**Hand-over after the visit: labelling station for a furniture panel line**

The customer cuts furniture parts from whole boards on a nesting router. Parts get mixed up afterwards, so every part needs its label before cutting. They want a linear gantry robot at the loading station that squares two stacks of boards and prints and applies the labels. Moving boards to the router is someone else's job.

**The work**
- Boards 2,440 × 1,220 mm, one stack on each side. The lift tables hold the top board 685 mm above the floor.
- Label centres fall anywhere along the board, 100 to 1,000 mm out from the squared edge.
- Squared edges of the two stacks at most 1.6 m apart.
- Fork trucks load from the outer long sides, so that floor stays clear.
- The tables push a stack against the machine with up to 3 kN at each contact point, two per side.
- Labels 60 × 40 mm, in two directions 90° apart, within ±2 mm. Rolls are 176 mm across, on a 76 mm core.
- 5 s a label at worst; level travel at 1 m/s.
- At most 100 N on the board, because veneer marks.
- Operators change rolls without tools.

**The site**
- Indoors, fine wood dust, two shifts.
- 380 V three-phase without neutral, 3 kW; air at 6 bar.
- Emergency stop to category 1 of EN 60204-1, tied into the line's stop loop.
- Room, moving parts included: 4 m along the boards, 5 m across, 1.6 m high. Mass under 1,100 kg for their fork truck.

**Business**
- 60 machines a year, works cost about €22,000 each.
- Our own steel fabrication and machining shop builds it. Nothing over 3 m fits a mill there, only a grinder that takes off 0.5 mm at most. The press brake folds 2.5 m.

---

**What two stacks and one label ask for**

The payload is a slip of paper; the difficulty is reach, rate and dust. The load cases are the head at either end of its travel, an axis running into its end at 1 m/s, and 3 kN on each of two stops.

**Design decisions**

1. **One base between the stacks, with a beam over both.** A portal would need legs outside the boards, about 3.8 m apart, where the fork trucks load. A 3,200 × 1,160 mm base carries a saddle along the boards (X), and a 4,460 mm beam overhangs both sides (Y). The head's plate runs 540 mm past the pad axis on the near side and 55 mm on the far side, so the beam overhangs 1,930 mm near and 1,370 mm far.

2. **The printer rides beside the pad.** A fixed printer could stand only at an end of the base, because the saddle sweeps the rest. A 2.44 m move takes 2.7 s, so each label could cost 5.4 s of travel.

3. **A tube frame, made true after welding.** About 28 m of 80 × 80 × 4 mm tube with 3 mm walls weighs some 410 kg. A 12 mm plate box would weigh about 600 kg and use up the mass margin. No mill takes 3.2 m. The frame is therefore welded, stress-relieved and straightened, then rail pads are stitched on from a levelled fixture. That leaves their seats within the grinder's 0.5 mm. Each rail is pushed against a ground shoulder.

4. **An extruded 6063-T6 beam, 120 × 160 mm.** A steel box would need rail pads and bolting faces welded on; the extrusion brings lands, shoulders and T-slots. With I ≈ 24 × 10⁶ mm⁴, a 39 kg head 1.62 m beyond the support bends the overhang itself down by 383 × 1,622³ / (3 × 69,000 × 24 × 10⁶) ≈ 0.33 mm. It too is straightened and ground.

5. **Rack and pinion on both level axes.** A 40 mm screw 4 m long whirls near 400 rpm, while a 40 mm lead needs 1,500 rpm for 1 m/s. A module 2 pinion with 30 teeth and a 5:1 reducer moves 40 mm per motor turn, so 1,500 rpm gives 1 m/s. Both axes share reducer, pinion and slotted slide plate, which saves cost.
   - X: 8.3 N·m × 5 / 0.0318 m = 1,300 N, about 1,200 N after losses. With 340 kg, rotors included, that gives 3.5 m/s².
   - Y: 5.4 N·m gives about 800 N for 80 kg, or 10 m/s².
   - Bearings: at the 3,400 N peak the lower reducer bearing sees about 13 kN; it is rated 33 kN static.
   - One X rack on the centre tube is enough. The head at the beam's near end and the off-centre beam, at 10 m/s², twist the saddle with about 1,000 N·m. Over blocks 450 mm apart on two rails that is some 1,100 N a block, against 26.5 kN.

6. **Three lines of defence at each end.** A leading switch slows X 60 mm before the limit switch; at peak force the axis brakes in about 55 mm. On Y the figures are 40 and 24 mm. Behind them stand shock absorbers: 250 J for X's ½ × 340 × 1² = 170 J, and 45 J for Y's 40 J. Both axes are level and have no holding brake.

7. **Air for lowering and turning.** The pad needs two heights and two directions, so a servo axis would buy positions nobody uses. A 25 mm cylinder with 200 mm stroke lifts with 412 mm² × 0.25 MPa = 103 N and lowers with 491 × 0.15 = 74 N plus 22 N of weight. Two 16 mm rods guide it. The pad floats 4 mm on four springs (26 to 79 N), and a sensor reverses the stroke at 46 N. A vane actuator turns the pad.

8. **A label path that applies the label just printed.** The peel edge lies 20 mm after the print line and 2 mm beside the raised pad. Suction and an air jet take the label across. A sprung dancer steadies the web. The liner drum slips at 0.2 N·m, or 11 N on its bare 36 mm diameter.

9. **Stops that load the frame, not the skin.** Each stop is a 30 × 50 mm post with two 50 mm bars, held between 16 mm brackets that are welded to the post's ends. Its screws pass through a 100 × 12 mm bar welded between sill and side tube. The top board pushes only 5 mm below the side tube's underside, so the post presses on the side tube itself or, at the lower stops, on the bar's welded end just below it.

10. **Dust and oil.** Rail blocks have wipers, each pinion runs in a cup, and a lubricator oils both racks.

11. **Power and stopping.** The cabinet sits inside the far wall. A three-phase 24 V supply needs no neutral. A stop cuts the head's 24 V and vents the air at once; the drives brake, and after 0.3 s their torque is cut and two contactors drop. Two drag chains, bend radius 100 mm, carry power, encoder, signal and data cables with the air hose and the Y oil line.

**How the pieces are made, at 60 a year**

No piece except the beam's profile justifies its own tooling.
- Frame: sawn tube and bar, laser-cut walls, welded and painted.
- Saddle: plasma-cut 20 mm plate; only the four block seats are ground.
- Head plates and blocks: milled or laser-cut 6061, anodised.
- Covers, trays, trough: laser-cut and folded. The 2,770 mm Y tray is two lengths, to suit the brake.
- Hub, drum, dancer roller: turned acetal.
- Pinion cups: printed PETG.

**Bought**

Rails and blocks, racks, pinions, reducers, servos and drives, drag chains, shock absorbers, cylinder, vane actuator, valves, ejector, print mechanism, gear motor, sensors, switchgear, feet.

**Order of assembly**

1. Weld and grind the frame, paint it, fit feet, stops and electrics.
2. Fit the X rails. Set the rack joints with a gauge rack, screw them down, then ream and pin.
3. Lower the saddle with its drive beside the rack, push it into mesh and lock it from above.
4. Dress the beam on trestles and bolt it to the saddle.
5. Fit the carriage with its lift and pad, then the Y drive, then the printer.
6. Lay chains and cables, then close the covers.

For a new roll, two captive thumb screws free the printer cover, one more frees the roll's collar, and a wire clasp pulls out to release the waste.

**Check against the brief**

The model that follows doesn't yet have the guarding, the pad's interlocks and the larger shock absorbers called for below. All three hold up its release.

- Board length: met; the pad axis travels 2,530 mm.
- Label centres 100 to 1,000 mm out: met; about 60 mm beside a stop, out to 1,135 mm on the far side and 1,175 mm on the near.
- Top board at 685 mm: met, with 30 mm of stroke left.
- Stacks 1.6 m apart at most: met, 1,390 mm.
- Outer floor clear: met, nothing stands on it. The beam reaches 0.6 m past the near boards at a height of about 0.8 m, so the controller parks it beyond the boards' end while trucks load. A fence with a light curtain across each loading side must stop this machine, not the whole line, before anyone reaches the beam. The curtains' posts belong beyond the boards' ends, out of the trucks' way; how far out they stand has to be worked out from the stopping time.
- Label size, roll and two directions: met; the pad is 64 × 44 mm and turns by 90°, and the reel takes a 176 mm roll on a 76 mm core.
- 5 s a label: 2.7 s travel + 0.85 s stroke + 0.3 s turn + 0.5 s feed ≈ 4.4 s on one board. A change from stack to stack, up to 3.4 m, makes it 5.1 s, a miss, unless the label feeds on the way. The controller therefore feeds it during travel, for 5.1 − 0.5 = 4.6 s; that time, and whether the label still crosses cleanly to the pad, are to be tested.
- 1 m/s: met. The shock absorbers, though, count on the motors being cut off. Y's have just 5 J to spare, and a motor still pushing would add 800 N × 25 mm = 20 J. Larger ones must take even peak force: 40 + 2,100 × 0.025 = 93 J on Y, 170 + 3,400 × 0.05 = 340 J on X. At about M25, Y's no longer fit the 30 mm between carriage plate and beam, so they must sit at the beam's ends. Whether the buffer blocks' screws then hold has to be worked out.
- ±2 mm: to be tested.
- 100 N: not shown. The sensor reverses the stroke at 46 N, but if it fails the steady force is 96 N, and 0.1 bar too much on the regulator adds 5 N. A lower setting that still keeps the stroke's time has to be worked out; the peak on landing is to be tested.
- 3 kN a stop: met, with the machine anchored. The top bracket decides. Shared by both bars, the load would twist a screwed one on two M6 screws 24 mm apart with 1,500 × (25 + 90) / 24 = 7.2 kN each, more than they can grip. On the outer bar alone, a 22 × 8 mm arm would see about 3,000 × 65 / 645 = 302 MPa, over its yield of 235. A tall stack pushes lower down, and half the load on the bottom bracket would still be 3.6 kN a screw. Both brackets are therefore welded to the post and 16 mm thick, for 302 × 8 / 16 = 151 MPa. Even a 2 mm weld round the 26 × 48 mm foot would see only about 3,000 × 90 / (2 × 26 × 48 × 1.4) = 77 MPa. Two stops make 6 kN, while rubber feet at a friction of 0.6 hold 900 × 9.81 × 0.6 = 5.3 kN. They also tip the machine with 6 × 0.685 = 4.1 kN·m, as much as its weight can hold over feet 0.46 m out. The M16 floor anchors must be fitted, and rated for pull as well.
- Tool-free roll change: met.
- Dust over two shifts: to be tested.
- Supply: about 2.8 kW with both motors at rated load, too near the 3 kW for an estimate. The losses of motors and drives have to be worked out, and the drives' torque limited if the sum goes over. Air at 6 bar: met; the lift needs 2.5 bar at most, and the vane actuator is rated at 6.
- Category 1 stop and line loop: provided; to be tested. A stack would hide a second stop button on the far wall, so it sits on the left end wall, between the stacks.
- Room: met by the machine as drawn; about 3.54 × 4.46 × 1.41 m with moving parts. Whether the light curtains and Y's moved shock absorbers fit the 5 − 4.46 = 0.54 m left across has to be worked out.
- Mass: about 900 kg, an estimate; to be weighed.
- €22,000: not costed. Air axes, one drive kit and grinding in-house serve it, but parts and hours have to be priced before release.
- Pad against base and printer: open. Only the controller keeps the pad up over the base, and stops it turning before it is 85 mm down, clear of the printer's nose. The reed switch at the top must also act on the drives' quick stop, and a switch that stays closed from 85 mm down to the stroke's end must release the turning valve. A sensor on the vane actuator must keep a pad that is still turned from rising past that height.

Trade-off I accept:
- Suction holds about 0.6 N: plenty for a label, useless as a gripper.

design.py (build123d, millimetres) builds the pieces and their assembly, and ends with product, the parts list, where each made piece names the folder of its shop programs. Its other words: bodies: what moves as one, the first standing still; joins: how the copies of a body hold; joints: a tree, each at 0 in the pose drawn; stops: copies that meet at the end of a range; loops: pins that close a linkage; couples: gears, screws, belts and cables; springs: their two ends; cables: drawn only; order: each copy with the way it comes from, and how far; show: about six seconds of the product at work; yearly: how many are made in a year; spec: the ratings, loads, sizes and flows of such a product; drives: what moves each axis; tools: tool points with their payload; unit: two parts of one bought reducer or screw; tolerances: datums, sizes and fits that matter, by piece. Part 1 of 5:

FILE: design.py
"""Linear gantry loading and labelling robot of a panel nesting line.

X: the saddle carries the beam along the base. Y: the head runs on the beam's face.
Z: an air cylinder lowers the label pad. C: a vane actuator turns the pad by 90 degrees.
"""

import math
from dataclasses import dataclass
from functools import cache

from build123d import *


# ---------------------------------------------------------------- sizes: base
BASE_L, BASE_W, BASE_H = 3200, 1160, 770
TUBE, TUBE_WALL, TUBE_R = 80, 4, 8  # EN 10219 square tube
BAY = (BASE_L - TUBE) // 3
POST_X = [TUBE / 2 + i * BAY for i in range(4)]
SIDE_Y = (BASE_W - TUBE) / 2
DECK_Z = BASE_H - TUBE  # top of posts and cross tubes
SILL_Z = 120
POST_L = 630
FOOT_PLATE_L, FOOT_PLATE_W, FOOT_PLATE_T = 200, 160, 20
FOOT_PLATE_Z = DECK_Z - POST_L - FOOT_PLATE_T
FOOT_D, FOOT_H, FOOT_STUD_Z, FOOT_HEXAGON = 72, 90, 14, (13, 10)
FOOT_AT, FLOOR_BOLT_AT, FLOOR_BOLT_HOLE = (75, 80), (135, 80), 18  # from the post: foot and M16 floor anchor are set through the open top
WALL_T, WALL_Z0, WALL_Z1 = 3, 10, 760
WALL_L = BASE_L / 2  # two sheets a side, their seam under the second stop
SKIN_Y = BASE_W / 2 + WALL_T

STOPS = [(705, 427), (1585, 377)]  # x and middle height of each pair of sheet stops
STOP_L, STOP_POST_W, STOP_POST_D, STOP_BOLT_PITCH = 630, 30, 50, 100
STOP_BAR_D, STOP_BAR_X, STOP_BAR_Y = 50, (25, 90), -87
STOP_BRACKET_T, STOP_ARM_W, STOP_ARM_ROOTS, STOP_EYE_D = 16, 22, (-37, -18), 38
BACKING_W, BACKING_T, BACKING_Z = 100, 12, SILL_Z + TUBE / 2  # leads 3 kN on a stop into sill and side tube, and backs the seam

# ---------------------------------------------------------------- sizes: guides, rack and drive


@dataclass(frozen=True)
class Guide:
    """Profile rail and ball block to ISO 12090-1."""

    rail_w: float
    rail_h: float
    waist: float
    hole: float
    sink: tuple  # counterbore of the rail: diameter, depth
    height: float
    gap: float
    block_w: float
    body_w: float
    flange: float
    block_l: float
    steel_l: float
    bolts: tuple  # along, across
    thread: int
    thread_l: float


GUIDE_25 = Guide(23, 22, 16.6, 7, (11, 9), 36, 5.5, 70, 47, 14, 84, 58, (45, 57), 8, 14)
GUIDE_20 = Guide(20, 17.5, 14.6, 6, (9.5, 8.5), 30, 4.6, 44, 44, 8, 77.5, 50.5, (36, 32), 5, 6)
RAIL_PITCH = 60
GREASE_L = {"Grease nipple": 20, "Short grease pipe": 50, "Long grease pipe": 125}  # each head stands clear of the saddle's or carriage plate's edge

MODULE, TEETH, TOOTH_PITCH, BACKLASH = 2, 30, 20 / 3, 0.2  # 200 mm a pinion turn
HELIX = math.acos(math.pi * MODULE / TOOTH_PITCH)  # 19.53 degrees
FLANK = math.atan(math.tan(math.radians(20)) / math.cos(HELIX))
PITCH_R = TEETH * TOOTH_PITCH / math.tau
RACK, RACK_L, RACK_BOLT_Y, RACK_BOLTS, RACK_PIN_X = 24, 660, 8, 5, 30
MESH = RACK - MODULE + PITCH_R  # rack's back to pinion axis
RATIO = 5
FLANGE_OVER_RACK = 57  # reducer face above the rack's seat
PINION_W, PINION_L, PINION_HUB_D, PINION_RECESS = 26, 44, 45, (32, 9.5)
SHAFT_D, SHOULDER_Z, SHAFT_END_Z = 22, -12, -46
KEY, KEY_L, KEY_SUNK, KEY_Z = 6, 25, 3.5, -29  # DIN 6885 A
END_WASHER_D, END_WASHER_T = 30, 3
REDUCER_D, REDUCER_L, ADAPTER_L, SPIGOT_D, SPIGOT_L, REDUCER_PCD = 90, 125, 40, 68, 5, 80
CLAMP_AT = (5, 16.5, 102)  # seat of the screw that shuts the reducer's hub
BEARING, BEARING_Z = (25, 33.6, 52, 16.25), (-2, 19.75)  # 30205 back to back, 33 kN static for 13 kN at the peak: bore, inner ring, outside, width
SERVO, SERVO_PCD, SERVO_SPIGOT, SERVO_FLANGE_T, SERVO_SHAFT_L = 130, 145, 110, 12, 52  # 130 frame
SERVO_L = {"X": 137, "Y": 122}  # 1.3 and 0.85 kW, without the encoder
ENCODER_D, ENCODER_L = 84, 28
POWER_PLUG_Y, POWER_PLUG_DOWN, ENCODER_PLUG_Y, PLUG_L = 90, 20, 60, 30
SLIDE_L, SLIDE_W, SLIDE_T, SLIDE_BORE, SLIDE_BOLTS, SLIDE_TRAVEL = 170, 96, 12, 50, (150, 64), 4
NUT_BAR = (20, 84, 8)  # two lie under the X slide plate, so that the mesh is set and locked from above
DRIVE_OPENING, OIL_AT = 103, (56, -32)  # oil drips on the rack beside the pinion
GUARD_D, GUARD_BORE, GUARD_H, GUARD_GAP, GUARD_PCD, GUARD_GRIP = 96, 74, 41, 3, 82, 8  # gap: to the rack
GUARD_FLOOR_D, GUARD_FLOOR_Z, GUARD_FLOOR_T = 80, -46.8, 1.6  # runs between the pinion and the beam
JACK_L, JACK_W, JACK_Y, JACK_BOLT_PITCH, JACK_SCREW_L = 50, 12, 56, 34, 16

# ---------------------------------------------------------------- sizes: X axis
X_RANGE = (-1360, 1170)
X_RAIL_Y, X_RAIL_L = 545, 3180
# The frame is welded, stress-relieved and straightened first. Pads and ledge are then clamped to a levelled fixture, packed where a tube falls away, and stitched on.
RAIL_PAD_W, RAIL_PAD_T, SEAT_STOCK = 40, 9.5, 0.5  # all their seats are ground in one holding, as no mill is so long
SHOULDER_W, SHOULDER_T = 5 - SEAT_STOCK, 3  # a strip, welded along its back only; the rail is pushed against its ground edge
X_RAIL_Z = BASE_H + RAIL_PAD_T
X_BLOCK_X = (1470, 1920)
SADDLE_X, SADDLE_L, SADDLE_W, SADDLE_T = 1420, 550, 1180, 20
SADDLE_SEAT = (100, 90, 0.5)  # ground into each corner for a rail block
SADDLE_Z = X_RAIL_Z + GUIDE_25.height - SADDLE_SEAT[2]
SADDLE_TOP = SADDLE_Z + SADDLE_T
SADDLE_TONGUE = (110, 170)  # carries the drive
SADDLE_WINDOWS = [(260, -200, 270, 310), (300, 200, 350, 310)]  # x, y, length, width
X_RACK_END, X_RACKS = 3170, 4
X_RACK_Z = SADDLE_Z - FLANGE_OVER_RACK
LEDGE_W, LEDGE_H = 20, 20 - SEAT_STOCK
X_DRIVE_X = 1930
X_TRAY_X, X_TRAY_Y, X_TRAY_L, X_TRAY_W, X_TRAY_LIP, TRAY_T = 660, 290, (1460, 1040), 176, 15, 2  # two lengths meet under the chain
X_TRAY_SLOT, X_TRAY_SLOT_PITCH, X_TRAY_SLOT_X = (280, 56), 340, 190
X_TRAY_WINDOW, X_TRAY_WINDOW_X = (130, 90), 1130  # the cables come up here
X_TRAY_BOLT_PITCH = 124
X_SWITCH_X = (1680, 1740, 1800)  # the middle one is the limit at both ends; the leading one slows the axis 60 before it, and homes it


@dataclass(frozen=True)
class Buffer:
    """Hydraulic shock absorber with a threaded body."""

    thread: int
    length: float
    stroke: float
    rod: float
    cap: tuple  # diameter, length
    nut: tuple  # across flats, height
    joules: int


# At full speed, rotors included, X brings 340 kg and 170 J (4.3 kN on its buffer), Y 80 kg and 40 J (2 kN). The drives alone brake in 55 and 24 mm.
BUFFERS = {"X": Buffer(27, 130, 50, 8, (23, 14), (32, 6), 250), "Y": Buffer(16, 85, 25, 5, (12, 12), (19, 6), 45)}
BUFFER_PITCH, BUFFER_OUT = 1.5, 10  # the body stands so far out of its striker
LIMIT_PAST, OVERTRAVEL = 2, 5  # from the end of a range to its limit switch, and to where the buffer's stroke begins
LUG_L, LUG, LUG_BOLT_PITCH = 40, 25, 26  # buffer blocks and strikers
X_STRIKER_H, Y_STRIKER_H, X_STRIKER_IN = 55, 24, 8  # the X strikers run so far inside the side tube
X_BUFFER_X, X_BUFFER_Y = 45, -SIDE_Y + (TUBE + LUG_L) / 2  # the struck face, from the end of the base
FLAG_L, FLAG_W, FLAG_OFFSET, FLAG_BOLTS = 80, 35, 6, (50, 17)
FLAG_T = {"X": 10, "Y": 3}  # the steel tube stays three sensing ranges from the X switches
SWITCH_D, SWITCH_L, SWITCH_GAP = 12, 75, 2
LUBRICATOR, LUBRICATOR_AT = (100, 130, 165), (1900, -300)
JUNCTION, JUNCTION_AT, JUNCTION_PITCH = (50, 150, 32), (1932, 110), 20

# ---------------------------------------------------------------- sizes: beam and Y axis
Y_RANGE = (-1420, 2280)
BEAM_L, BEAM_W, BEAM_H = 4460, 120, 160
BEAM_WALL, BEAM_FLOOR, BEAM_LAND = 14, 24, (23, 3)
BEAM_PAD_L, BEAM_PAD_T, BEAM_PAD_Y, BEAM_BOLT_PITCH = 120, 11, 430, 70
BEAM_X, BEAM_FAR, BEAM_Z = 1540, 1950, SADDLE_TOP + BEAM_PAD_T
BEAM_NEAR, BEAM_BACK, BEAM_TOP = BEAM_FAR - BEAM_L, BEAM_X + BEAM_W, BEAM_Z + BEAM_H
SLOT_PITCH, SLOT_NECK, SLOT_HEAD = 60, (12, 8), (19.5, 8)  # DIN 650 T-slots
BRACKET, BRACKET_T = 100, 10  # EN 10056 angle
Y_RAIL_L = 4440  # each rail is one length
BEAM_SHOULDER_W, BEAM_SHOULDER_H, RELIEF = 5, 3, 2  # the extrusion is press-straightened to 0.3; its seats are ground, as no mill is so long
Y_RAIL_SPAN, Y_RAIL_MID = 96, BEAM_Z + 88
Y_RACK_X, Y_RACK_END, Y_RACKS = BEAM_X + 3, 1855, 6
Y_TRAY_X, Y_TRAY_END, Y_TRAY_W, Y_TRAY_LIP, Y_TRAY_T = BEAM_BACK - 20, 1930, 144, 20, 3
Y_TRAY_L = (2010, 760)  # two lengths for a 2.5 m brake
Y_TRAY_SLOT, Y_TRAY_SLOT_PITCH, Y_TRAY_SLOT_X = (265, 36), 335, 42
TROUGH_Y, TROUGH_L, TROUGH_W, TROUGH_Z, TROUGH_LEGS = -800, 950, 100, 944, (40, 18)
PHOTOCELL_Y, PHOTOCELL = 1780, (18, 44, 50)
CLIP_Y, CLIP_Z = (*range(-1700, -800, 280), *range(240, 1700, 290)), TROUGH_Z - 4.5

CHAIN_W, CHAIN_H, CHAIN_PITCH, CHAIN_BEND, CHAIN_INSIDE, CHAIN_PIN = 86, 35, 65, 36, (75, 25), 10  # bend: degrees a link, R100
CHAIN_DIVIDERS = (-26, 23.5)  # part power from signals
CHAIN_RISE = CHAIN_PITCH / math.tan(math.radians(CHAIN_BEND / 2))
CHAIN_RUNS = {"X": (11, 10), "Y": (20, 18)}
X_CHAIN_X, Y_CHAIN_X, Y_CHAIN_Y = 1950, 1717, -795  # pins of the fixed ends
ANCHOR_L, ANCHOR_T, ANCHOR_W, ANCHOR_BOLT_PITCH = 45, 5, 120, 106
CHAIN_END_L, CHAIN_END_DROP = 32, 25
HOOD_X, HOOD_L, HOOD_W, HOOD_FOOT, HOOD_SIDE, HOOD_T = 1905, 355, 98, (65, 28), 36, 3

# ---------------------------------------------------------------- sizes: head
HEAD_Y = -450  # Z and C axes; the carriage plate is measured from here and from the rails' middle
PLATE_T, PLATE_Y, PLATE_Z = 15, (-540, 55), (-72, 158)
PLATE_CREST_Y, PLATE_CREST_Z = (-281, -30), 246
PLATE_BACK = BEAM_X - GUIDE_20.height
PLATE_X = PLATE_BACK - PLATE_T
Y_BLOCK_Y = (-545, -915)
Y_SWITCH_Y = (-660, -700, -740)  # as on X
BUSH_Y, BUSH_Z, BUSH_D = (-712, -625), 1072, 24  # cable bushes
Y_DRIVE_Y = -645
SHELF_D, SHELF_T = 155, 15
CHAIN_ARM_W, CHAIN_ARM_T, CHAIN_ARM_LIP = 90, 4, 34
COVER_T = 1.5
MOTOR_COVER_Y, MOTOR_COVER_W, MOTOR_COVER_D, MOTOR_COVER_TOP = -735, 179, 283, 1400
MOTOR_COVER_DROP = (238, 306, 228)  # front wall, side, overhang
MOTOR_COVER_STEP, MOTOR_COVER_TAB = 175, (110, 70, 14)  # tab: start, length, height
CHAIN_GATE = (168, 110)  # opening in the far wall: start, top below the rim

UPRIGHT_Y, UPRIGHT_Z, UPRIGHT_W, UPRIGHT_H, UPRIGHT_T = -555, 1110, 75, 262, 12
REGULATOR_Y, REGULATOR_Z, REGULATOR_NECK, REGULATOR_L = -530, (1297, 1339), 24, 45
EJECTOR, EJECTOR_Z = (42, 50, 22), 1193
ISLAND, ISLAND_AT = (64, 80, 50), (-518, 1230)

Z_X, Z_UP, Z_STROKE = 1455, 45, 200
SHEET_Z, Z_FREE = 685, 40  # the lift holds the top sheet here, against both stops and 30 above the stroke's end; the pad turns below Z_FREE
ROD_GAP, ROD_STUD_L, ROD_STUD_IN, THIN_NUT = 10, 35, 10, (6, 10, 3)  # the push rod is screwed 3 either way on its stud to set the pad over the peel edge
CYLINDER, CYLINDER_L, CYLINDER_Z, CYLINDER_BOLTS = 40, 239, 1160, 26  # ISO 21287, bore 25
CYLINDER_BORE, CYLINDER_CAP, ROD_D, ROD_OUT = 25, 12, 10, 6
REED_IN = 24.5  # the reed switch lies over the piston at the top of the stroke
MOUNT_T, MOUNT_FRONT, MOUNT_Y = 15, 22, (-100, 22)
GUIDE_ROD_D, GUIDE_ROD_L, GUIDE_ROD_Y, GUIDE_ROD_SEAT = 16, 328, 34, 3
BALL_BUSH_D, BALL_BUSH_L = 28, 70  # LM16L
GUIDE_BLOCK_Z, GUIDE_BLOCK_W, GUIDE_BLOCK_H, GUIDE_BLOCK_FRONT, KEEPER_T = 956, 110, 75, 20, 2
ARM_Z, ARM_T, ARM_YOKE, ARM_NECK, ARM_WING, ARM_WING_Y = 868, 10, (36, 92), 32, 50, (-25, 46)  # the wing ends flush with the yoke, to pass the sheet stops
C_X = 1312
VANE_D, VANE_L, VANE_PCD, VANE_BOSS, VANE_PORT_X, VANE_PORT_Z = 42, 29, 34, (14, 4.5), 23, (8, 21)
SMALL_SHAFT_D, SMALL_SHAFT_FLAT, VANE_SHAFT_L, VANE_FLAT_L = 6, 2.5, 20, 10
THRUST_WASHER = (24, 6.4, 2)  # leads the pressing force past the vane actuator's bearings
THROTTLE_Z, THROTTLE_REACH = 11, 17  # tube socket of a flow control
NOZZLE_X, NOZZLE_L = C_X + 70, 34
PAD_W, PAD_L, PAD_T, PAD_Z, FACE_T = 44, 64, 14, 811, 1
PAD_GROOVE, PAD_GROOVE_DEPTH, PAD_GROOVE_X, PAD_GROOVE_L = 5, 2, 8, 40
PAD_PINS, PAD_PIN_D, PAD_PIN_L, PAD_FLOAT, PAD_STOP_Y, PAD_HOLE_D = (32, 52), 4, 20, 4, 20, 1
CARRIER_T, CARRIER_SET_DOWN = 21, 5
TOUCH_SENSOR, TOUCH_SENSOR_X = (10, 22, 5.5), -15  # switches when the pad has floated 1.5, at 46 N
PAD_SPRING = dict(wire=0.7, outer=6, active_coils=5, free_length=12, fitted_length=10, ends="closed")  # four give 26 to 79 N

PRINTER_Y, PRINTER_L, PRINTER_D, PRINTER_Z, PRINTER_H, PRINTER_R = -792, 375, 230, 876, 212, 3
COVER_PLAY, COVER_FERRULE_D, COVER_KNOB, COVER_SCREW_L = 0.5, 8, (16, 12), 10  # the cover slides on over reel plate and pillars
REEL_PLATE_X, REEL_PLATE_T, REEL_PLATE_Z = 1350, 10, (882, PRINTER_Z + PRINTER_H - COVER_T)
NOSE_Y, NOSE_Z = (-700, -480), (818, 873)  # the reel plate reaches under the cover's edge to the pad
PRINTER_MID = PRINTER_Z + PRINTER_H / 2
BAY_D = PLATE_X - REEL_PLATE_X - REEL_PLATE_T  # room for the board behind the reel plate
PRINTER_SHELF_Y, PRINTER_SHELF_L, PRINTER_SHELF_H, PRINTER_SHELF_T = -835, 260, 25, 3
PILLAR_D, PILLAR_Y, PILLAR_Z = 16, (-960, -668), REEL_PLATE_Z[1] - 8
PEEL_W, PEEL_L, PEEL_T, PEEL_LAND, PEEL_BEVEL = 64, 14, 3, 0.5, 25  # the edge lies 20 after the print line
PEEL_EDGE = (HEAD_Y - PAD_L / 2 - 2, PAD_Z - FACE_T + Z_UP - 1)  # 2 beside and 1 under the raised pad
PEEL_Z = PEEL_EDGE[1] - PEEL_T
ENGINE, ENGINE_BOLTS, ENGINE_EAR = (56, 36, 72), (40, 16), (8, 8, 8)
ENGINE_AT = (PEEL_EDGE[0] - PEEL_L - ENGINE[0] / 2, PEEL_EDGE[1] + 3)
ENGINE_HOLE, ENGINE_WASHER = 7, (12, 4.3, 1.6)  # the engine shifts 1.5 each way to set the edge
GUIDE_ROLLER_D, GUIDE_ROLLER_L, GUIDE_ROLLER_AT = 14, 59, [(-660, 862), (-525, 830), (-680, 830)]  # one for the web, two for the liner
ASSIST, ASSIST_AT, ASSIST_AIM, ASSIST_JET_D, ASSIST_JET_PITCH = (10, 4, 76), (-491, 834), 45, 1, 12  # blows the label up against the pad
REEL_AT, REWIND_AT, DANCER_AT = (-885, 985), (-762, 935), (-660, 1035)  # a whole roll's liner winds up to 107 across
WEB_W, ROLL_D, CORE_D = 44, 176, 76
WEB_Z = REEL_PLATE_X - C_X - WEB_W / 2  # the web's inner edge before the reel plate
AXLE_D, AXLE_FOOT, AXLE_TAP_L = 16, (24, 10), 19
HUB_L, HUB_D, HUB_FLANGE_D, HUB_PLAY, SLIP_WASHER = 60, 75.5, 100, 0.5, (22, 16.1, 1)
SLIP_SPRING = dict(wire=1.4, outer=20.5, active_coils=2.5, free_length=21, fitted_length=10, ends="closed")  # 25 N: the hub slips at 0.1 N m
CLUTCH_SPRING = SLIP_SPRING | dict(wire=1.6, outer=21, free_length=24)  # 51 N: the drum slips at 0.2 N m, 11 to 3.7 N in the liner
SLIP_RECESS = (23, SLIP_WASHER[2] + SLIP_SPRING["fitted_length"] - HUB_PLAY)  # spring and washer lie in the hub
AXLE_L = AXLE_FOOT[1] + HUB_L + HUB_PLAY
REEL_PAD_T, COLLAR_L, COLLAR_KNOB, COLLAR_SCREW_L = 2, 13, (12, 8), 16  # the roll slides on freely; the collar holds it against a foam ring
DRUM_D, DRUM_SLOT, SPINDLE_GAP = 36, (4, 1.5), 1  # width and depth of two slots from end to end
CLASP_WIRE, CLASP_Z, CLASP_R, CLASP_FREE = 2.5, (2, 70), 6, 4  # each leg pinches with 10 N; pulled out, it frees the waste
CLASP_LEG = DRUM_D / 2 - DRUM_SLOT[1] + CLASP_WIRE / 2 - 0.2
GEARBOX_D, GEARBOX_L, GEAR_MOTOR_L, GEARBOX_OFFSET, GEARBOX_PCD, GEAR_SHAFT_L = 37, 24, 55, 7, 31, 21
DANCER_L, DANCER_TAIL, DANCER_W, DANCER_T, DANCER_Z = 60, 30, 22, 10, 1.6
DANCER_STOP_R, DANCER_STOP_D, DOWEL_D, PIVOT_D = 25, 14, 6, 8
DANCER_SWING = 4 * math.degrees(math.asin((DANCER_STOP_D - DOWEL_D) / 4 / DANCER_STOP_R))
ROLLER_D, ROLLER_L, ROLLER_WASHER = 20, 49.6, (12, 6.4, 1.6)
DANCER_SPRING = dict(wire=0.8, outer=7.5, active_coils=38, free_length=42, fitted_length=50, ends="hooks")  # 1 to 3 N in the web
DANCER_SPRING_Z = 20
BOARD, BOARD_AT, BOARD_BOLTS, BOARD_STANDOFF = (120, 80, 1.6), (-850, 1030), (110, 70), 10
BOARD_PLUGS = {"head": (0, 29), "printer": (-48, 12), "valves": (-18, -15), "rewind": (30, -15),
               **{f"sensor {i + 1}": (-38 + 14 * i, -31) for i in range(6)}}

# ---------------------------------------------------------------- sizes: cabinet in the far wall
CABINET_X, CABINET_Z, CABINET_L, CABINET_H, CABINET_D = 2220, 390, 700, 400, 210
DOOR_X, DOOR, DOOR_LAP, DOOR_T, GASKET_T, GASKET_SET = 2522, (556, 350), 20, 3, 6, 4
STUD_L, STUD_FLANGE, STUD_HOLE, SPACER_D = 12, (6.5, 1), 7, 12  # ISO 13918 weld studs M5
LUG_PALM, LOCK_WASHER = (9.5, 5.3, 1.7), (9, 5.3, 0.6)  # outside, bore, thickness
LUG_BARREL, LUG_REACH = (5.5, 3.8, 8), 18.25  # ring terminal 6 mm2
COVER_STUD_L = 18  # self-clinching, M5
VENT, VENT_FRAME, FAN_AT, OUTLET_AT = 92, 105, (2330, 264), (2720, 505)
PANEL, PANEL_STANDOFF = (536, 330, 4), 15
PANEL_Y = BASE_W / 2 - CABINET_D + WALL_T + PANEL_STANDOFF + PANEL[2]
UNIT_Z, UNIT_TAB = 455, 14
UNITS = {"Servo drive": ((2300, 2385), (70, 160, 160)), "Motion controller": ((2500,), (120, 130, 100)),
         "Power supply": ((2620,), (63, 125, 113)), "Mains filter": ((2720,), (50, 150, 80))}  # x, size
DIN_X, DIN_Z, DIN_L, DIN_W, DIN_H, MODULE_H = 2665, 285, 230, 35, 7.5, 80  # EN 60715 rail
MODULES = {"Terminal block": ((2572,), 36, 48), "Safety relay": ((2603,), 22.5, 110),
           "Contactor": ((2640, 2688), 45, 86), "Circuit breaker": ((2742,), 54, 74)}  # x, width, depth
SOCKET_X = (2860, 2895)  # data, and the stop loop of the line and its fence
INLET_X, INLET_Z, DATA_Z = 2870, 250, 545
CONTROLS_Z, ISOLATOR_Y, STOP_BUTTON_Y = 630, 130, -410  # on the right end wall, past the beam's travel; a second stop on the left end wall, where no stack hides it
BOX_W, BOX_Y, BOX_D, BOX_EAR = 80, (-90, 40), {"Isolator": 80, "Stop button": 55}, (16, 20)
BOX_ENTRY_Y, BOX_ENTRY_D, BOX_ENTRY_BORE = -55, 32, 22
CONTACTS = {"Isolator": (48, 66), "Stop button": (32, 47)}  # width, depth
INLET, INLET_BOLTS, INLET_D, PANEL_HOLE, DATA_D, GLAND_D = 75, 60, 56, 22, 16, 20  # IEC 60309 inlet, 22 mm devices
AIR_UNIT, AIR_UNIT_AT = (50, 60, 56), (1950, 430)
DUMP_VALVE, DUMP_VALVE_Z, DUMP_PORT_Z = (50, 60, 66), 530, 48
LANES = {"X power": (10, -32), "X encoder": (7, -21), "saddle": (7, -13.5), "Y encoder": (7, -6), "data": (6, 1), "head": (9, 9), "Y power": (10, 30),
         "air": (8, 18), "oil": (4, -21)}  # cable diameter, place across the chains
GLANDS = {name: (400 + 14 * i, 235 + 40 * (i % 3)) for i, name in enumerate([*list(LANES)[:7], "left stop", "dump valve"])}  # y, z
END_GLANDS = {"to isolator": (470, 250), "from isolator": (440, 382), "right stop": (470, 475)}

# ---------------------------------------------------------------- sizes: screws
PITCH = {3: 0.5, 4: 0.7, 5: 0.8, 6: 1, 8: 1.25, 10: 1.5, 20: 2.5}
CLEARANCE = {3: 3.4, 4: 4.5, 5: 5.5, 6: 6.6, 8: 9, 10: 11}  # ISO 273 medium
COUNTERBORE = {3: 6.5, 4: 8, 5: 10, 6: 11}
CAP_HEAD = {3: (5.5, 2.5), 4: (7, 3), 5: (8.5, 4), 6: (10, 5), 8: (13, 6), 10: (16, 8)}  # ISO 4762: head, key
BUTTON_HEAD = {3: (5.7, 2), 4: (7.6, 2.5), 5: (9.5, 3), 6: (10.5, 4), 8: (14, 5)}  # ISO 7380: head, key


# ---------------------------------------------------------------- places of the copies
TOP, BOTTOM, FRONT, BACK, NEAR, FAR = (0, 0, 1), (0, 0, -1), (-1, 0, 0), (1, 0, 0), (0, -1, 0), (0, 1, 0)
BOTH = (-1, 1)
ON = (Align.CENTER, Align.CENTER, Align.MIN)
UNDER = (Align.CENTER, Align.CENTER, Align.MAX)
FLIP, STAND, ACROSS = Rot(180, 0, 0), Rot(90, 0, 0), Rot(0, 0, 90)


def frame(origin, z, x=None):
    return Plane(origin=origin, x_dir=x, z_dir=z).location


def facing(x, y, z):
    """On a face of the head or beam that looks forward; y of the piece points up."""
    return frame((x, y, z), FRONT, NEAR)


def outward(x, y, z):
    """On the far wall or the cabinet's panel; y of the piece points up."""
    return frame((x, y, z), FAR, FRONT)


RACK_START = [frame((X_RACK_END, -TUBE / 2, X_RACK_Z), TOP, FRONT), frame((Y_RACK_X, Y_RACK_END, BEAM_TOP + BEAM_LAND[1]), TOP, NEAR)]
RACK_RUN = [X_RACK_END - X_DRIVE_X, Y_RACK_END - Y_DRIVE_Y]
DRIVES = [start * Pos(run, MESH, FLANGE_OVER_RACK) for start, run in zip(RACK_START, RACK_RUN)]
OUTPUTS = [drive * Rot(0, 0, math.degrees((TOOTH_PITCH / 2 - run % TOOTH_PITCH) / PITCH_R) - 90) for drive, run in zip(DRIVES, RACK_RUN)]  # a tooth stands in a gap
MOTORS = [DRIVES[0] * Pos(0, 0, REDUCER_L) * Rot(0, 0, -90), DRIVES[1] * Pos(0, 0, REDUCER_L)]
SHELF_Z = DRIVES[1].position.Z - SLIDE_T - SHELF_T
Y_RAIL_Z = [Y_RAIL_MID + s * Y_RAIL_SPAN / 2 for s in BOTH]
RAIL_SHOULDER_Z = [z - GUIDE_20.rail_w / 2 - BEAM_Z for z in Y_RAIL_Z]
BUFFER_REACH = {axis: BUFFER_OUT + buffer.stroke + buffer.cap[1] for axis, buffer in BUFFERS.items()}
PEDESTAL_X = (X_BUFFER_X - LUG / 2, BASE_L - X_BUFFER_X + LUG / 2)
X_STRIKER_X = [x - travel - s * (LUG / 2 + OVERTRAVEL + BUFFER_REACH["X"] + LUG_L / 2) for x, travel, s in zip(PEDESTAL_X, X_RANGE, BOTH)]
X_FLAG_X, Y_FLAG_Y = ([switches[1] + travel + s * (LIMIT_PAST + FLAG_L / 2) for travel, s in zip(ends, BOTH)] for switches, ends in ((X_SWITCH_X, X_RANGE), (Y_SWITCH_Y, Y_RANGE)))
Y_BUFFER_Y = [HEAD_Y + edge + travel + s * (OVERTRAVEL + LUG / 2) for edge, travel, s in zip(PLATE_Y, Y_RANGE, BOTH)]
Y_STRIKER_Y = [HEAD_Y + edge - s * (BUFFER_REACH["Y"] + LUG / 2) for edge, s in zip(PLATE_Y, BOTH)]
ROD_END_Z = CYLINDER_Z - ROD_OUT - Z_UP
PUSH_ROD_L = ROD_END_Z - ROD_GAP - ARM_Z
CARRIER_Z = PAD_Z + PAD_T + PAD_SPRING["fitted_length"]
REEL, REWIND, DANCER = (facing(REEL_PLATE_X, *at) for at in (REEL_AT, REWIND_AT, DANCER_AT))
SPRING_POSTS = [DANCER * Pos(-DANCER_TAIL, -drop, DANCER_SPRING_Z) for drop in (0, DANCER_SPRING["fitted_length"] + 4)]
AXLES = [REEL, REWIND * Pos(0, 0, SPINDLE_GAP)]
DOOR_Y = SKIN_Y + GASKET_SET
CABINET_BACK = BASE_W / 2 - CABINET_D
FOOT_PLATES = [Pos(x, s * SIDE_Y, FOOT_PLATE_Z) * Rot(0, 0, turns[x > BASE_L / 2]) for s, turns in zip(BOTH, ((0, 90), (270, 180))) for x in POST_X]
ISOLATOR_PLACES = [frame((BASE_L + WALL_T, ISOLATOR_Y, CONTROLS_Z), BACK, FAR)]
STOP_BUTTON_PLACES = [frame((BASE_L + WALL_T, STOP_BUTTON_Y, CONTROLS_Z), BACK, FAR), facing(-WALL_T, -STOP_BUTTON_Y, CONTROLS_Z)]

AT = {
    "Side tube": [Pos(0, s * SIDE_Y, BASE_H - TUBE / 2) for s in BOTH],
    "Centre tube": [Pos(0, 0, BASE_H - TUBE / 2)],
    "Post": [Pos(x, s * SIDE_Y, DECK_Z - POST_L) * Rot(0, -90, 0) for s in BOTH for x in POST_X],
    "Sill": [Pos(x + TUBE / 2, s * SIDE_Y, SILL_Z) for s in BOTH for x in POST_X[:-1]],
    "Cross tube": [Pos(x, TUBE / 2 - SIDE_Y, z) * ACROSS for x, z in [*((x, SILL_Z) for x in POST_X), (POST_X[0], DECK_Z - TUBE / 2)]],
    "Tray bearer": [Pos(x, TUBE / 2 - SIDE_Y, DECK_Z - TUBE / 2) * ACROSS for x in POST_X[1:]],
    "Foot plate": FOOT_PLATES,
    "Levelling foot": [plate * Pos(*FOOT_AT, -FOOT_PLATE_Z) for plate in FOOT_PLATES],
    "Foot nut": [plate * Pos(*FOOT_AT, FOOT_PLATE_T) for plate in FOOT_PLATES],
    "Rail pad": [Pos(BASE_L / 2, s * X_RAIL_Y, BASE_H) for s in BOTH],
    "Rail shoulder": [Pos(BASE_L / 2, s * X_RAIL_Y + GUIDE_25.rail_w / 2, X_RAIL_Z + SEAT_STOCK) for s in BOTH],
    "Rack ledge": [Pos(BASE_L / 2, -(TUBE + LEDGE_W) / 2, X_RACK_Z - LEDGE_H)],
    "Buffer pedestal": [Pos(x, X_BUFFER_Y, DECK_Z) for x in PEDESTAL_X],
    "Stop wall": [Pos(0, y, 0) * STAND for y in (-BASE_W / 2, SKIN_Y)],
    "Plain wall": [Pos(WALL_L, -BASE_W / 2, 0) * STAND],
    "Cabinet wall": [Pos(WALL_L, SKIN_Y, 0) * STAND],
    "End wall": [frame((-WALL_T, 0, 0), BACK, FAR)],
    "Switch wall": [frame((BASE_L, 0, 0), BACK, FAR)],
    "Stop post": [Pos(x, s * SKIN_Y, z) * Rot(90 + 90 * s, 0, 0) for s in BOTH for x, z in STOPS],
    "Stop backing": [Pos(x, s * (BASE_W - BACKING_T) / 2, BACKING_Z) for s in BOTH for x, _ in STOPS],
    "Long X tray": [Pos(X_TRAY_X, X_TRAY_Y, DECK_Z)],
    "Short X tray": [Pos(X_TRAY_X + X_TRAY_L[0], X_TRAY_Y, DECK_Z)],
    "X rail": [Pos(BASE_L / 2, s * X_RAIL_Y, X_RAIL_Z) for s in BOTH],
    "X rail block": [Pos(x, s * X_RAIL_Y, X_RAIL_Z) * Rot(0, 0, turn) for x, turn in zip(X_BLOCK_X, (180, 0)) for s in BOTH],
    "Rack": [start * Pos(i * RACK_L, 0, 0) for start, count in zip(RACK_START, (X_RACKS, Y_RACKS)) for i in range(count)],
    "Buffer block": [*(Pos(x, X_BUFFER_Y, BASE_H) for x in PEDESTAL_X), *(facing(BEAM_X, y, Y_RAIL_MID) for y in Y_BUFFER_Y)],
    "X flag": [Pos(x, 0, BASE_H) for x in X_FLAG_X],
    "Y flag": [facing(BEAM_X, y, Y_RAIL_MID - FLAG_OFFSET) for y in Y_FLAG_Y],
    "Chain anchor": [Pos(X_CHAIN_X, X_TRAY_Y, DECK_Z + TRAY_T + CHAIN_H / 2), Pos(Y_CHAIN_X, Y_CHAIN_Y, BEAM_TOP + Y_TRAY_T + CHAIN_H / 2) * ACROSS],

    "Cabinet shell": [Pos(CABINET_X, CABINET_BACK, CABINET_Z)],
    "Cabinet gland plate": [frame((CABINET_X - WALL_T, CABINET_BACK, CABINET_Z), BACK, FAR)],
    "Cabinet end plate": [frame((CABINET_X + CABINET_L, CABINET_BACK, CABINET_Z), BACK, FAR)],
    "Cabinet gasket": [outward(DOOR_X, SKIN_Y, CABINET_Z)],
    "Cabinet cover": [outward(DOOR_X, DOOR_Y, CABINET_Z)],
    **{name: [outward(x, DOOR_Y + DOOR_T, z)] for name, (x, z) in (("Filter fan", FAN_AT), ("Outlet filter", OUTLET_AT))},
    "Earth stud": [frame((DOOR_X + PANEL[0] / 2 - 14, PANEL_Y, CABINET_Z - 40), FAR, TOP),  # panel, frame and cover
                   frame((DOOR_X + 62, BASE_W / 2 - 25, CABINET_Z - CABINET_H / 2 + WALL_T), TOP, NEAR), frame((DOOR_X, DOOR_Y, DIN_Z - 31), NEAR, FRONT)],
    "Electrical panel": [outward(DOOR_X, PANEL_Y - PANEL[2], CABINET_Z)],
    **{name: [outward(x, PANEL_Y, UNIT_Z) for x in xs] for name, (xs, _) in UNITS.items()},
    "DIN rail": [outward(DIN_X, PANEL_Y, DIN_Z)],
    **{name: [outward(x, PANEL_Y, DIN_Z) for x in xs] for name, (xs, _, _) in MODULES.items()},
    "Mains inlet": [outward(INLET_X, SKIN_Y, INLET_Z)],
    "Isolator box": ISOLATOR_PLACES,
    **dict.fromkeys(("Isolator plate", "Isolator knob", "Isolator contacts"), [box * Pos(0, 0, BOX_D["Isolator"]) for box in ISOLATOR_PLACES]),
    "Stop button box": STOP_BUTTON_PLACES,
    **dict.fromkeys(("Stop button collar", "Stop button head", "Stop button contacts"), [box * Pos(0, 0, BOX_D["Stop button"]) for box in STOP_BUTTON_PLACES]),
    **{name: [outward(x, SKIN_Y, DATA_Z)] for name, x in zip(("Data socket", "Stop loop socket"), SOCKET_X)},
    "Socket nut": [frame((x, BASE_W / 2, DATA_Z), NEAR) for x in SOCKET_X],
    "Filter regulator": [outward(AIR_UNIT_AT[0], SKIN_Y, AIR_UNIT_AT[1])],
    "Dump valve": [frame((AIR_UNIT_AT[0], BASE_W / 2, DUMP_VALVE_Z), NEAR, BACK)],
    "Cable gland": [*(frame((CABINET_X - WALL_T, y, z), FRONT) for y, z in GLANDS.values()),
                    *(frame((CABINET_X + CABINET_L + WALL_T, y, z), BACK) for y, z in END_GLANDS.values())],

    "Saddle": [Pos(SADDLE_X, 0, SADDLE_Z)],
    "X striker": [frame((x, X_BUFFER_Y + X_STRIKER_IN, SADDLE_Z), BOTTOM, way) for x, way in zip(X_STRIKER_X, (FRONT, BACK))],
    "Proximity switch": [*(Pos(x, 0, BASE_H + FLAG_T["X"] + SWITCH_GAP) for x in X_SWITCH_X),
                         *(facing(BEAM_X - FLAG_T["Y"] - SWITCH_GAP, y, Y_RAIL_MID - FLAG_OFFSET) for y in Y_SWITCH_Y)],
    "Chain hood": [Pos(HOOD_X, X_TRAY_Y, SADDLE_TOP)],
    "Lubricator": [Pos(*LUBRICATOR_AT, SADDLE_TOP)],
    "Junction box": [Pos(*JUNCTION_AT, SADDLE_TOP)],
    "Beam pad": [Pos(BEAM_X + BEAM_W / 2, s * BEAM_PAD_Y, SADDLE_TOP) for s in BOTH],
    "Beam bracket": [Pos(BEAM_BACK, s * BEAM_PAD_Y, SADDLE_TOP) for s in BOTH],
    "Beam": [Pos(BEAM_X, BEAM_NEAR, BEAM_Z)],
    "Y rail": [facing(BEAM_X, BEAM_FAR - BEAM_L / 2, z) for z in Y_RAIL_Z],
    "Y rail block": [facing(BEAM_X, y, z) * Rot(0, 0, turn) for y, turn in zip(Y_BLOCK_Y, (180, 0)) for z in Y_RAIL_Z],
    "Long Y tray": [Pos(Y_TRAY_X, Y_TRAY_END, BEAM_TOP)],
    "Short Y tray": [Pos(Y_TRAY_X, Y_TRAY_END - Y_TRAY_L[0], BEAM_TOP)],
    "Cable trough": [Pos(BEAM_BACK, TROUGH_Y, TROUGH_Z)],
    "Cable clip": [frame((BEAM_BACK, y, CLIP_Z), BACK, FAR) for y in CLIP_Y],
    "Photocell": [Pos(BEAM_X + (BEAM_W - s * SLOT_PITCH) / 2, s * PHOTOCELL_Y, BEAM_Z) * Rot(0, 0, 90 - 90 * s) for s in BOTH],

    **dict.fromkeys(("Slide plate", "Reducer housing", "Reducer sun shaft"), DRIVES),
    "Pinion guard": [drive * Pos(0, 0, -SLIDE_T) for drive in DRIVES],
    "Nut bar": [DRIVES[0] * Pos(s * SLIDE_BOLTS[0] / 2, 0, -SLIDE_T) for s in BOTH],
    "Jack block": [drive * Pos(0, JACK_Y, -SLIDE_T) for drive in DRIVES],
    "Jack screw": [drive * frame((0, SLIDE_W / 2 + JACK_SCREW_L, -SLIDE_T / 2), FAR) for drive in DRIVES],
    "Reducer output shaft": OUTPUTS,
    **dict.fromkeys(("Output bearing inner ring", "Output bearing outer ring"), [drive * Pos(0, 0, z) for drive in DRIVES for z in BEARING_Z]),
    "Pinion key": [output * frame((SHAFT_D / 2 - KEY_SUNK, 0, KEY_Z), BACK, TOP) for output in OUTPUTS],
    "Pinion": [output * Pos(0, 0, SHOULDER_Z - PINION_L) for output in OUTPUTS],
    "End washer": [*(output * Pos(0, 0, SHOULDER_Z - PINION_L + PINION_RECESS[1]) * FLIP for output in OUTPUTS), *(axle * Pos(0, 0, AXLE_L) for axle in AXLES)],
    **{f"{axis} motor {part}": [motor] for axis, motor in zip("XY", MOTORS) for part in ("stator", "rotor")},
    **{f"{axis} motor encoder": [motor * Pos(0, 0, SERVO_L[axis])] for axis, motor in zip("XY", MOTORS)},

    "Carriage plate": [Pos(PLATE_X, HEAD_Y, Y_RAIL_MID)],
    "Y striker": [frame((PLATE_BACK, y, Y_RAIL_MID), BACK, way) for y, way in zip(Y_STRIKER_Y, (NEAR, FAR))],
    "Cable bush": [facing(PLATE_X, y, BUSH_Z) for y in BUSH_Y],
    "Motor shelf": [Pos(PLATE_BACK, Y_DRIVE_Y, SHELF_Z)],
    "Chain arm": [Pos(PLATE_BACK + SHELF_D, Y_DRIVE_Y, SHELF_Z)],
    "Motor cover": [Pos(PLATE_X, MOTOR_COVER_Y, MOTOR_COVER_TOP)],
    "Motor cover wall": [Pos(PLATE_X, MOTOR_COVER_Y + MOTOR_COVER_W, MOTOR_COVER_TOP) * STAND],
    "Upright": [Pos(PLATE_X - UPRIGHT_T, UPRIGHT_Y, UPRIGHT_Z)],
    "Regulator": [facing(PLATE_X, REGULATOR_Y, z) for z in REGULATOR_Z],
    "Regulator nut": [facing(PLATE_X - UPRIGHT_T, REGULATOR_Y, z) for z in REGULATOR_Z],
    "Vacuum ejector": [facing(PLATE_X - UPRIGHT_T, REGULATOR_Y, EJECTOR_Z)],
    "Valve island": [frame((PLATE_X, *ISLAND_AT), BACK, FAR)],
    "Cylinder mount": [Pos(Z_X, HEAD_Y, CYLINDER_Z - MOUNT_T)],
    "Z cylinder body": [Pos(Z_X, HEAD_Y, CYLINDER_Z)],
    "Z cylinder rod": [Pos(Z_X, HEAD_Y, ROD_END_Z)],
    "Reed switch": [Pos(Z_X, HEAD_Y + CYLINDER / 2, CYLINDER_Z + CYLINDER_L - REED_IN)],
    "Guide block": [Pos(Z_X, HEAD_Y, GUIDE_BLOCK_Z)],
    "Ball bush": [Pos(Z_X, HEAD_Y + s * GUIDE_ROD_Y, GUIDE_BLOCK_Z + GUIDE_BLOCK_H - BALL_BUSH_L) for s in BOTH],
    "Bush keeper": [Pos(Z_X, HEAD_Y, GUIDE_BLOCK_Z + GUIDE_BLOCK_H)],
    "Guide rod": [Pos(Z_X, HEAD_Y + s * GUIDE_ROD_Y, ARM_Z - GUIDE_ROD_SEAT) for s in BOTH],
    **dict.fromkeys(("Push rod", "Pad arm"), [Pos(Z_X, HEAD_Y, ARM_Z)]),
    "Push rod stud": [Pos(Z_X, HEAD_Y, ROD_END_Z + ROD_STUD_IN - ROD_STUD_L) * FLIP],
    "Push rod nut": [Pos(Z_X, HEAD_Y, ROD_END_Z) * FLIP, Pos(Z_X, HEAD_Y, ROD_END_Z - ROD_GAP)],
    **dict.fromkeys(("C actuator body", "C actuator shaft"), [Pos(C_X, HEAD_Y, ARM_Z)]),
    "Dust nozzle": [Pos(NOZZLE_X, HEAD_Y, ARM_Z - ARM_T)],
    "Pad carrier": [Pos(C_X, HEAD_Y, CARRIER_Z)],
    "Touch sensor": [Pos(C_X + TOUCH_SENSOR_X, HEAD_Y, CARRIER_Z) * FLIP],
    "Thrust washer": [Pos(C_X, HEAD_Y, CARRIER_Z + CARRIER_T)],
    "Vacuum pad": [Pos(C_X, HEAD_Y, PAD_Z)],
    "Pad face": [Pos(C_X, HEAD_Y, PAD_Z - FACE_T)],

    "Printer cover": [Pos(PLATE_X, PRINTER_Y, PRINTER_Z)],
    "Printer cover top": [Pos(PLATE_X, PRINTER_Y, PRINTER_Z + PRINTER_H - COVER_T)],
    "Reel plate": [facing(REEL_PLATE_X, PRINTER_Y, PRINTER_MID)],
    "Printer shelf": [Pos(PLATE_X - BAY_D, PRINTER_SHELF_Y, REEL_PLATE_Z[0])],
    "Pillar": [facing(PLATE_X, y, PILLAR_Z) for y in PILLAR_Y],
    "Print engine": [facing(REEL_PLATE_X, *ENGINE_AT)],
    "Peel plate": [Pos(C_X, ENGINE_AT[0] + ENGINE[0] / 2, PEEL_Z)],
    "Reel axle": [REEL],
    "Reel hub": [REEL * Pos(0, 0, AXLE_FOOT[1])],
    "Reel pad": [REEL * Pos(0, 0, WEB_Z - REEL_PAD_T)],
    "Reel collar": [REEL * Pos(0, 0, WEB_Z + WEB_W)],
    "Collar screw": [REEL * frame((0, HUB_D / 2 + COLLAR_SCREW_L, WEB_Z + WEB_W + COLLAR_L / 2), FAR)],
    "Slip washer": [axle * Pos(0, 0, AXLE_FOOT[1] + HUB_L - SLIP_RECESS[1]) for axle in AXLES],
    **{name: [axle * Pos(0, 0, AXLE_L - SLIP_SPRING["fitted_length"])] for name, axle in zip(("Slip spring", "Clutch spring"), AXLES)},
    "Label roll": [REEL * Pos(0, 0, WEB_Z)],
    **dict.fromkeys(("Rewind motor", "Rewind motor shaft"), [REWIND * Pos(0, 0, -REEL_PLATE_T)]),
    "Rewind spindle": [AXLES[1]],
    **dict.fromkeys(("Rewind drum", "Liner clasp"), [AXLES[1] * Pos(0, 0, AXLE_FOOT[1])]),
    "Guide roller pin": [facing(REEL_PLATE_X - ROLLER_WASHER[2], *at) for at in GUIDE_ROLLER_AT],
    "Guide roller": [facing(REEL_PLATE_X - ROLLER_WASHER[2] - 0.5, *at) for at in GUIDE_ROLLER_AT],
    "Assist tube": [facing(REEL_PLATE_X + REEL_PLATE_T, *ASSIST_AT) * Rot(0, 0, 180 - ASSIST_AIM)],
    "Assist throttle": [frame((REEL_PLATE_X + REEL_PLATE_T, *ASSIST_AT), BACK, NEAR)],
    "Spring post nut": [post * Pos(0, 0, z - DANCER_SPRING_Z) for post, z in zip(SPRING_POSTS, (DANCER_Z + DANCER_T, 0))],
    **dict.fromkeys(("Dancer pivot", "Dancer washer"), [DANCER]),
    "Dancer arm": [DANCER * Pos(0, 0, DANCER_Z)],
    "Roller washer": [DANCER * Pos(DANCER_L, 0, DANCER_Z + DANCER_T), *(facing(REEL_PLATE_X, *at) for at in GUIDE_ROLLER_AT)],
    "Roller pin": [DANCER * Pos(DANCER_L, 0, DANCER_Z + DANCER_T + ROLLER_WASHER[2])],
    "Dancer roller": [DANCER * Pos(DANCER_L, 0, DANCER_Z + DANCER_T + ROLLER_WASHER[2] + 0.2)],
    "Dancer stop pin": [DANCER * Rot(0, 0, -DANCER_SWING / 2) * Pos(DANCER_STOP_R, 0, -REEL_PLATE_T)],
    "Dancer spring": [SPRING_POSTS[0] * Pos(0, -2, 0) * STAND],
    "Head board": [facing(PLATE_X - BOARD_STANDOFF, *BOARD_AT)],
}
AT["Stop bar"] = [post * Pos(x, STOP_BAR_Y, 0) for post in AT["Stop post"] for x in STOP_BAR_X]
AT["Gland locknut"] = [gland * Pos(0, 0, -WALL_T) * FLIP for gland in AT["Cable gland"]]
AT["Stop bracket"] = [post * Pos(0, 0, z) for post in AT["Stop post"] for z in (STOP_L / 2, -STOP_L / 2 - STOP_BRACKET_T)]


def chain_bends(axis, rolled=0):
    """The angle at the first pin of each link, once the loop has rolled on by so many links."""
    low, high = CHAIN_RUNS[axis]
    bent = 180 // CHAIN_BEND
    return [CHAIN_BEND * (0 <= i - low - rolled < bent) for i in range(low + bent - 1 + high)]


def chain_links(axis, pin):
    for bend in chain_bends(axis):
        link = pin * Rot(0, -bend, 0)
        pin = link * Pos(CHAIN_PITCH, 0, 0)
        yield link


AT |= {f"{axis} chain link": list(chain_links(axis, anchor)) for axis, anchor in zip("XY", AT["Chain anchor"])}
AT["Chain end"] = [AT[f"{axis} chain link"][-1] * Pos(CHAIN_PITCH, 0, 0) * Rot(turn, 0, 0) for axis, turn in zip("XY", (0, 180))]


# ---------------------------------------------------------------- holes
@dataclass
class Holes:
    """A row of like holes. Each spot lies in the mouth, its z pointing out of the metal."""

    spots: list
    d: float
    depth: float
    pitch: float = 0  # tapped
    blind: bool = False
    sink: tuple = (0, 0)  # counterbore: diameter, depth
    reamed: bool = False

    @property
    def drill_d(self):
        return self.d - 0.25 if self.reamed else math.ceil(round(10 * (self.d - self.pitch), 3)) / 10

    @property
    def drill_depth(self):
        return self.depth + self.blind * (0.5 if self.reamed else 3 * self.pitch)


def spots(face, *points):
    return [frame(point, face) for point in points]


def grid(pitch_x, pitch_y, z):
    return [(sx * pitch_x / 2, sy * pitch_y / 2, z) for sx in BOTH for sy in BOTH]


def ring(d, z, angles=(45, 135, 225, 315)):
    return [(d / 2 * math.cos(math.radians(a)), d / 2 * math.sin(math.radians(a)), z) for a in angles]


def clear(m, where, depth, sunk=0):
    return Holes(where, CLEARANCE[m], depth, sink=(COUNTERBORE[m], sunk) if sunk else (0, 0))


def tapped(m, where, depth, blind=False, pitch=0):
    return Holes(where, m, depth, pitch or PITCH[m], blind)


def mouths(piece, holes, lift=0, copies=slice(None)):
    """Where a row of holes lies in the machine, lifted out of the metal (or sunk into it)."""
    return [place * spot * Pos(0, 0, lift) for place in AT[piece][copies] for spot in holes.spots]


def seats(piece, holes, copies=slice(None)):
    return mouths(piece, holes, -holes.sink[1], copies)


def exits(piece, holes, copies=slice(None)):
    return mouths(piece, holes, -holes.depth, copies)

def within(piece, places):
    """Places in the machine, in the coordinates of a piece's first copy: a mating pattern is carried over."""
    return [AT[piece][0].inverse() * place for place in places]


def both_ends(m, length, depth, start=0):
    return tapped(m, spots(BOTTOM, (0, 0, start)) + spots(TOP, (0, 0, start + length)), depth, blind=True)


def rail_holes(guide, length):
    count = length // RAIL_PITCH
    return Holes(spots(TOP, *(((i - (count - 1) / 2) * RAIL_PITCH, 0, guide.rail_h) for i in range(count))), guide.hole, guide.rail_h, sink=guide.sink)


def y_tray_holes(length):
    count = round(length / Y_TRAY_SLOT_PITCH)
    return Holes(spots(TOP, *((10, -30 - i * (length - 60) // count, Y_TRAY_T) for i in range(count + 1))), 7, Y_TRAY_T)  # wide, for the long pattern


def unit_holes(name):
    return clear(4, spots(TOP, *((0, s * (UNITS[name][1][1] + UNIT_TAB) / 2, 2) for s in BOTH)), 2)


FIRST, SECOND, FIRST_TWO, LAST_TWO = slice(1), slice(1, 2), slice(2), slice(2, 4)

# bought pieces
X_RAIL_HOLES, Y_RAIL_HOLES = rail_holes(GUIDE_25, X_RAIL_L), rail_holes(GUIDE_20, Y_RAIL_L)
X_BLOCK_TAPS, Y_BLOCK_TAPS = (tapped(g.thread, spots(TOP, *grid(*g.bolts, g.height)), g.thread_l) for g in (GUIDE_25, GUIDE_20))
X_GREASE_PORT, Y_GREASE_PORT = (tapped(6, spots(BACK, (g.block_l / 2, 0, g.height - 7)), 7) for g in (GUIDE_25, GUIDE_20))
RACK_HOLES = clear(6, spots(TOP, *(((i + 0.5) * RACK_L / RACK_BOLTS, RACK_BOLT_Y, RACK) for i in range(RACK_BOLTS))), RACK, sunk=7)
# Each rack joint is set with a gauge rack and screwed down; only then is the seat reamed through the rack's pin hole.
RACK_PIN = Holes(spots(TOP, (RACK_PIN_X, RACK_BOLT_Y, RACK)), DOWEL_D, RACK, reamed=True)
REDUCER_TAPS = tapped(6, spots(BOTTOM, *ring(REDUCER_PCD, 0)), 15)
ADAPTER_TAPS = tapped(8, spots(TOP, *ring(SERVO_PCD, REDUCER_L)), 16)
SHAFT_TAP = tapped(8, spots(BOTTOM, (0, 0, SHAFT_END_Z)), 19)
CLAMP_TAP = tapped(5, [frame(CLAMP_AT, BACK) * Pos(0, 0, -5.75)], 14)
SERVO_HOLES = clear(8, spots(TOP, *ring(SERVO_PCD, SERVO_FLANGE_T)), SERVO_FLANGE_T)
SLOT_NUT_TAP = tapped(10, spots(TOP, (0, 0, 7)), 14)
CHAIN_END_TAPS = tapped(5, spots(BOTTOM, *((24, s * 17, -CHAIN_END_DROP) for s in BOTH)), 10)
ANCHOR_HOLES = Holes(spots(TOP, *((-30, s * ANCHOR_BOLT_PITCH / 2, ANCHOR_T - CHAIN_H / 2) for s in BOTH)), STUD_HOLE, ANCHOR_T)
CLIP_HOLE = clear(4, spots(TOP, (0, -10, 2.4)), 2.4)
LUBRICATOR_HOLES = clear(6, spots(TOP, *grid(LUBRICATOR[0] - 20, LUBRICATOR[1] + 16, 4)), 4)
JUNCTION_HOLES = clear(5, spots(TOP, *((0, s * (JUNCTION[1] / 2 + 7), 4) for s in BOTH)), 4)
PHOTOCELL_HOLE = clear(10, spots(BOTTOM, (0, 0, -3)), 3)
EJECTOR_HOLES = clear(4, spots(TOP, *((s * 13, -17, EJECTOR[2]) for s in BOTH)), EJECTOR[2])
ISLAND_HOLES = clear(4, spots(TOP, (-24, -30, ISLAND[2]), (16, 30, ISLAND[2])), ISLAND[2])
ISLAND_PORTS = Holes(spots(BACK, *((ISLAND[0] / 2 + 4, y, z) for y, z in [*((y, z) for y in (-24, 0, 24) for z in (14, 34)), (-35, 24)])), 4.2, 10)
CYLINDER_TAPS = tapped(5, spots(BOTTOM, *grid(CYLINDER_BOLTS, CYLINDER_BOLTS, 0)), 11)
CYLINDER_PORTS = tapped(5, spots(BACK, *((CYLINDER / 2, 0, z) for z in (CYLINDER_CAP / 2, CYLINDER_L - CYLINDER_CAP / 2))), 4.5)
PISTON_TAP = tapped(6, spots(BOTTOM, (0, 0, 0)), 12)
VANE_TAPS = tapped(4, spots(BOTTOM, *ring(VANE_PCD, 0, (60, 180, 300))), 10)
VANE_PORTS = tapped(5, spots(BACK, *((VANE_PORT_X, 0, z) for z in VANE_PORT_Z)), 4.5)
NOZZLE_PORT = tapped(5, spots(TOP, (0, 0, ARM_T)), 4.5)
TOUCH_SENSOR_HOLE = clear(3, spots(TOP, (0, 6, TOUCH_SENSOR[2])), TOUCH_SENSOR[2], sunk=3)
ENGINE_TAPS = tapped(4, spots(BOTTOM, *grid(*ENGINE_BOLTS, 0)), 10)
GEARBOX_TAPS = tapped(3, spots(TOP, *((x, y - GEARBOX_OFFSET, z) for x, y, z in ring(GEARBOX_PCD, 0, (30, 150, 270)))), 3)
INLET_HOLES = clear(5, spots(TOP, *grid(INLET_BOLTS, INLET_BOLTS, 6)), 6)
AIR_UNIT_HOLES = clear(5, spots(TOP, *((s * (AIR_UNIT[0] / 2 + 8), 20, 3) for s in BOTH)), 3)
DUMP_VALVE_TAPS = tapped(5, spots(BOTTOM, *((s * 16, 0, 0) for s in BOTH)), 11)
BOX_HOLES = clear(5, spots(TOP, *((s * (BOX_W + BOX_EAR[0]) / 2, BOX_ENTRY_Y + 10, 6) for s in BOTH)), 6)
DIN_HOLES = clear(4, spots(TOP, *((s * (DIN_L / 2 - 20), 0, 1) for s in BOTH)), 1)

# made pieces: the rows that screws or mating pieces refer to
STOP_POST_BACK = tapped(10, spots(FAR, *((0, 0, i * STOP_BOLT_PITCH / 2) for i in (-3, -1, 1, 3))), 20, blind=True)
STOP_BAR_ENDS = both_ends(10, STOP_L, 20, -STOP_L / 2)
LUG_BOLTS = [(0, s * LUG_BOLT_PITCH / 2) for s in BOTH]
BUFFER_BLOCK_BOLTS = clear(6, spots(TOP, *((x, y, LUG) for x, y in LUG_BOLTS)), LUG, sunk=6.5)
BUFFER_TAPS = {axis: tapped(BUFFERS[axis].thread, spots(BACK, (length / 2, 0, z)), length, pitch=BUFFER_PITCH)
               for axis, length, z in (("X", LUG_L, SADDLE_Z - BASE_H - LUG / 2), ("Y", LUG, Y_STRIKER_H / 2))}
X_STRIKER_TAPS = tapped(6, spots(BOTTOM, *grid(LUG_BOLT_PITCH, LUG_BOLT_PITCH, 0)), 13, blind=True)
Y_STRIKER_TAPS = tapped(6, spots(BOTTOM, *((x, y, 0) for x, y in LUG_BOLTS)), 13, blind=True)
X_FLAG_HOLES, Y_FLAG_HOLES = (clear(4, spots(TOP, *((s * FLAG_BOLTS[0] / 2, FLAG_BOLTS[1], t) for s in BOTH)), t) for t in FLAG_T.values())
X_TRAY_BOLTS = [Holes(spots(TOP, *((x, s * X_TRAY_BOLT_PITCH / 2, TRAY_T) for x in (length - BAY + 16, length - 16) for s in BOTH)), 5, TRAY_T) for length in X_TRAY_L]
X_TRAY_EXITS = exits("Long X tray", X_TRAY_BOLTS[0]) + exits("Short X tray", X_TRAY_BOLTS[1])
LONG_TRAY_BOLTS, SHORT_TRAY_BOLTS = map(y_tray_holes, Y_TRAY_L)
TROUGH_BOLTS = clear(5, spots(BACK, *((TRAY_T, 25 + 300 * i, TROUGH_LEGS[0] - 10) for i in range(4))), TRAY_T)
HOOD_BOLTS = clear(6, spots(TOP, *((x, s * (HOOD_W / 2 + HOOD_FOOT[1] - 11), HOOD_T) for x in (13, HOOD_FOOT[0] - 13) for s in BOTH)), HOOD_T)
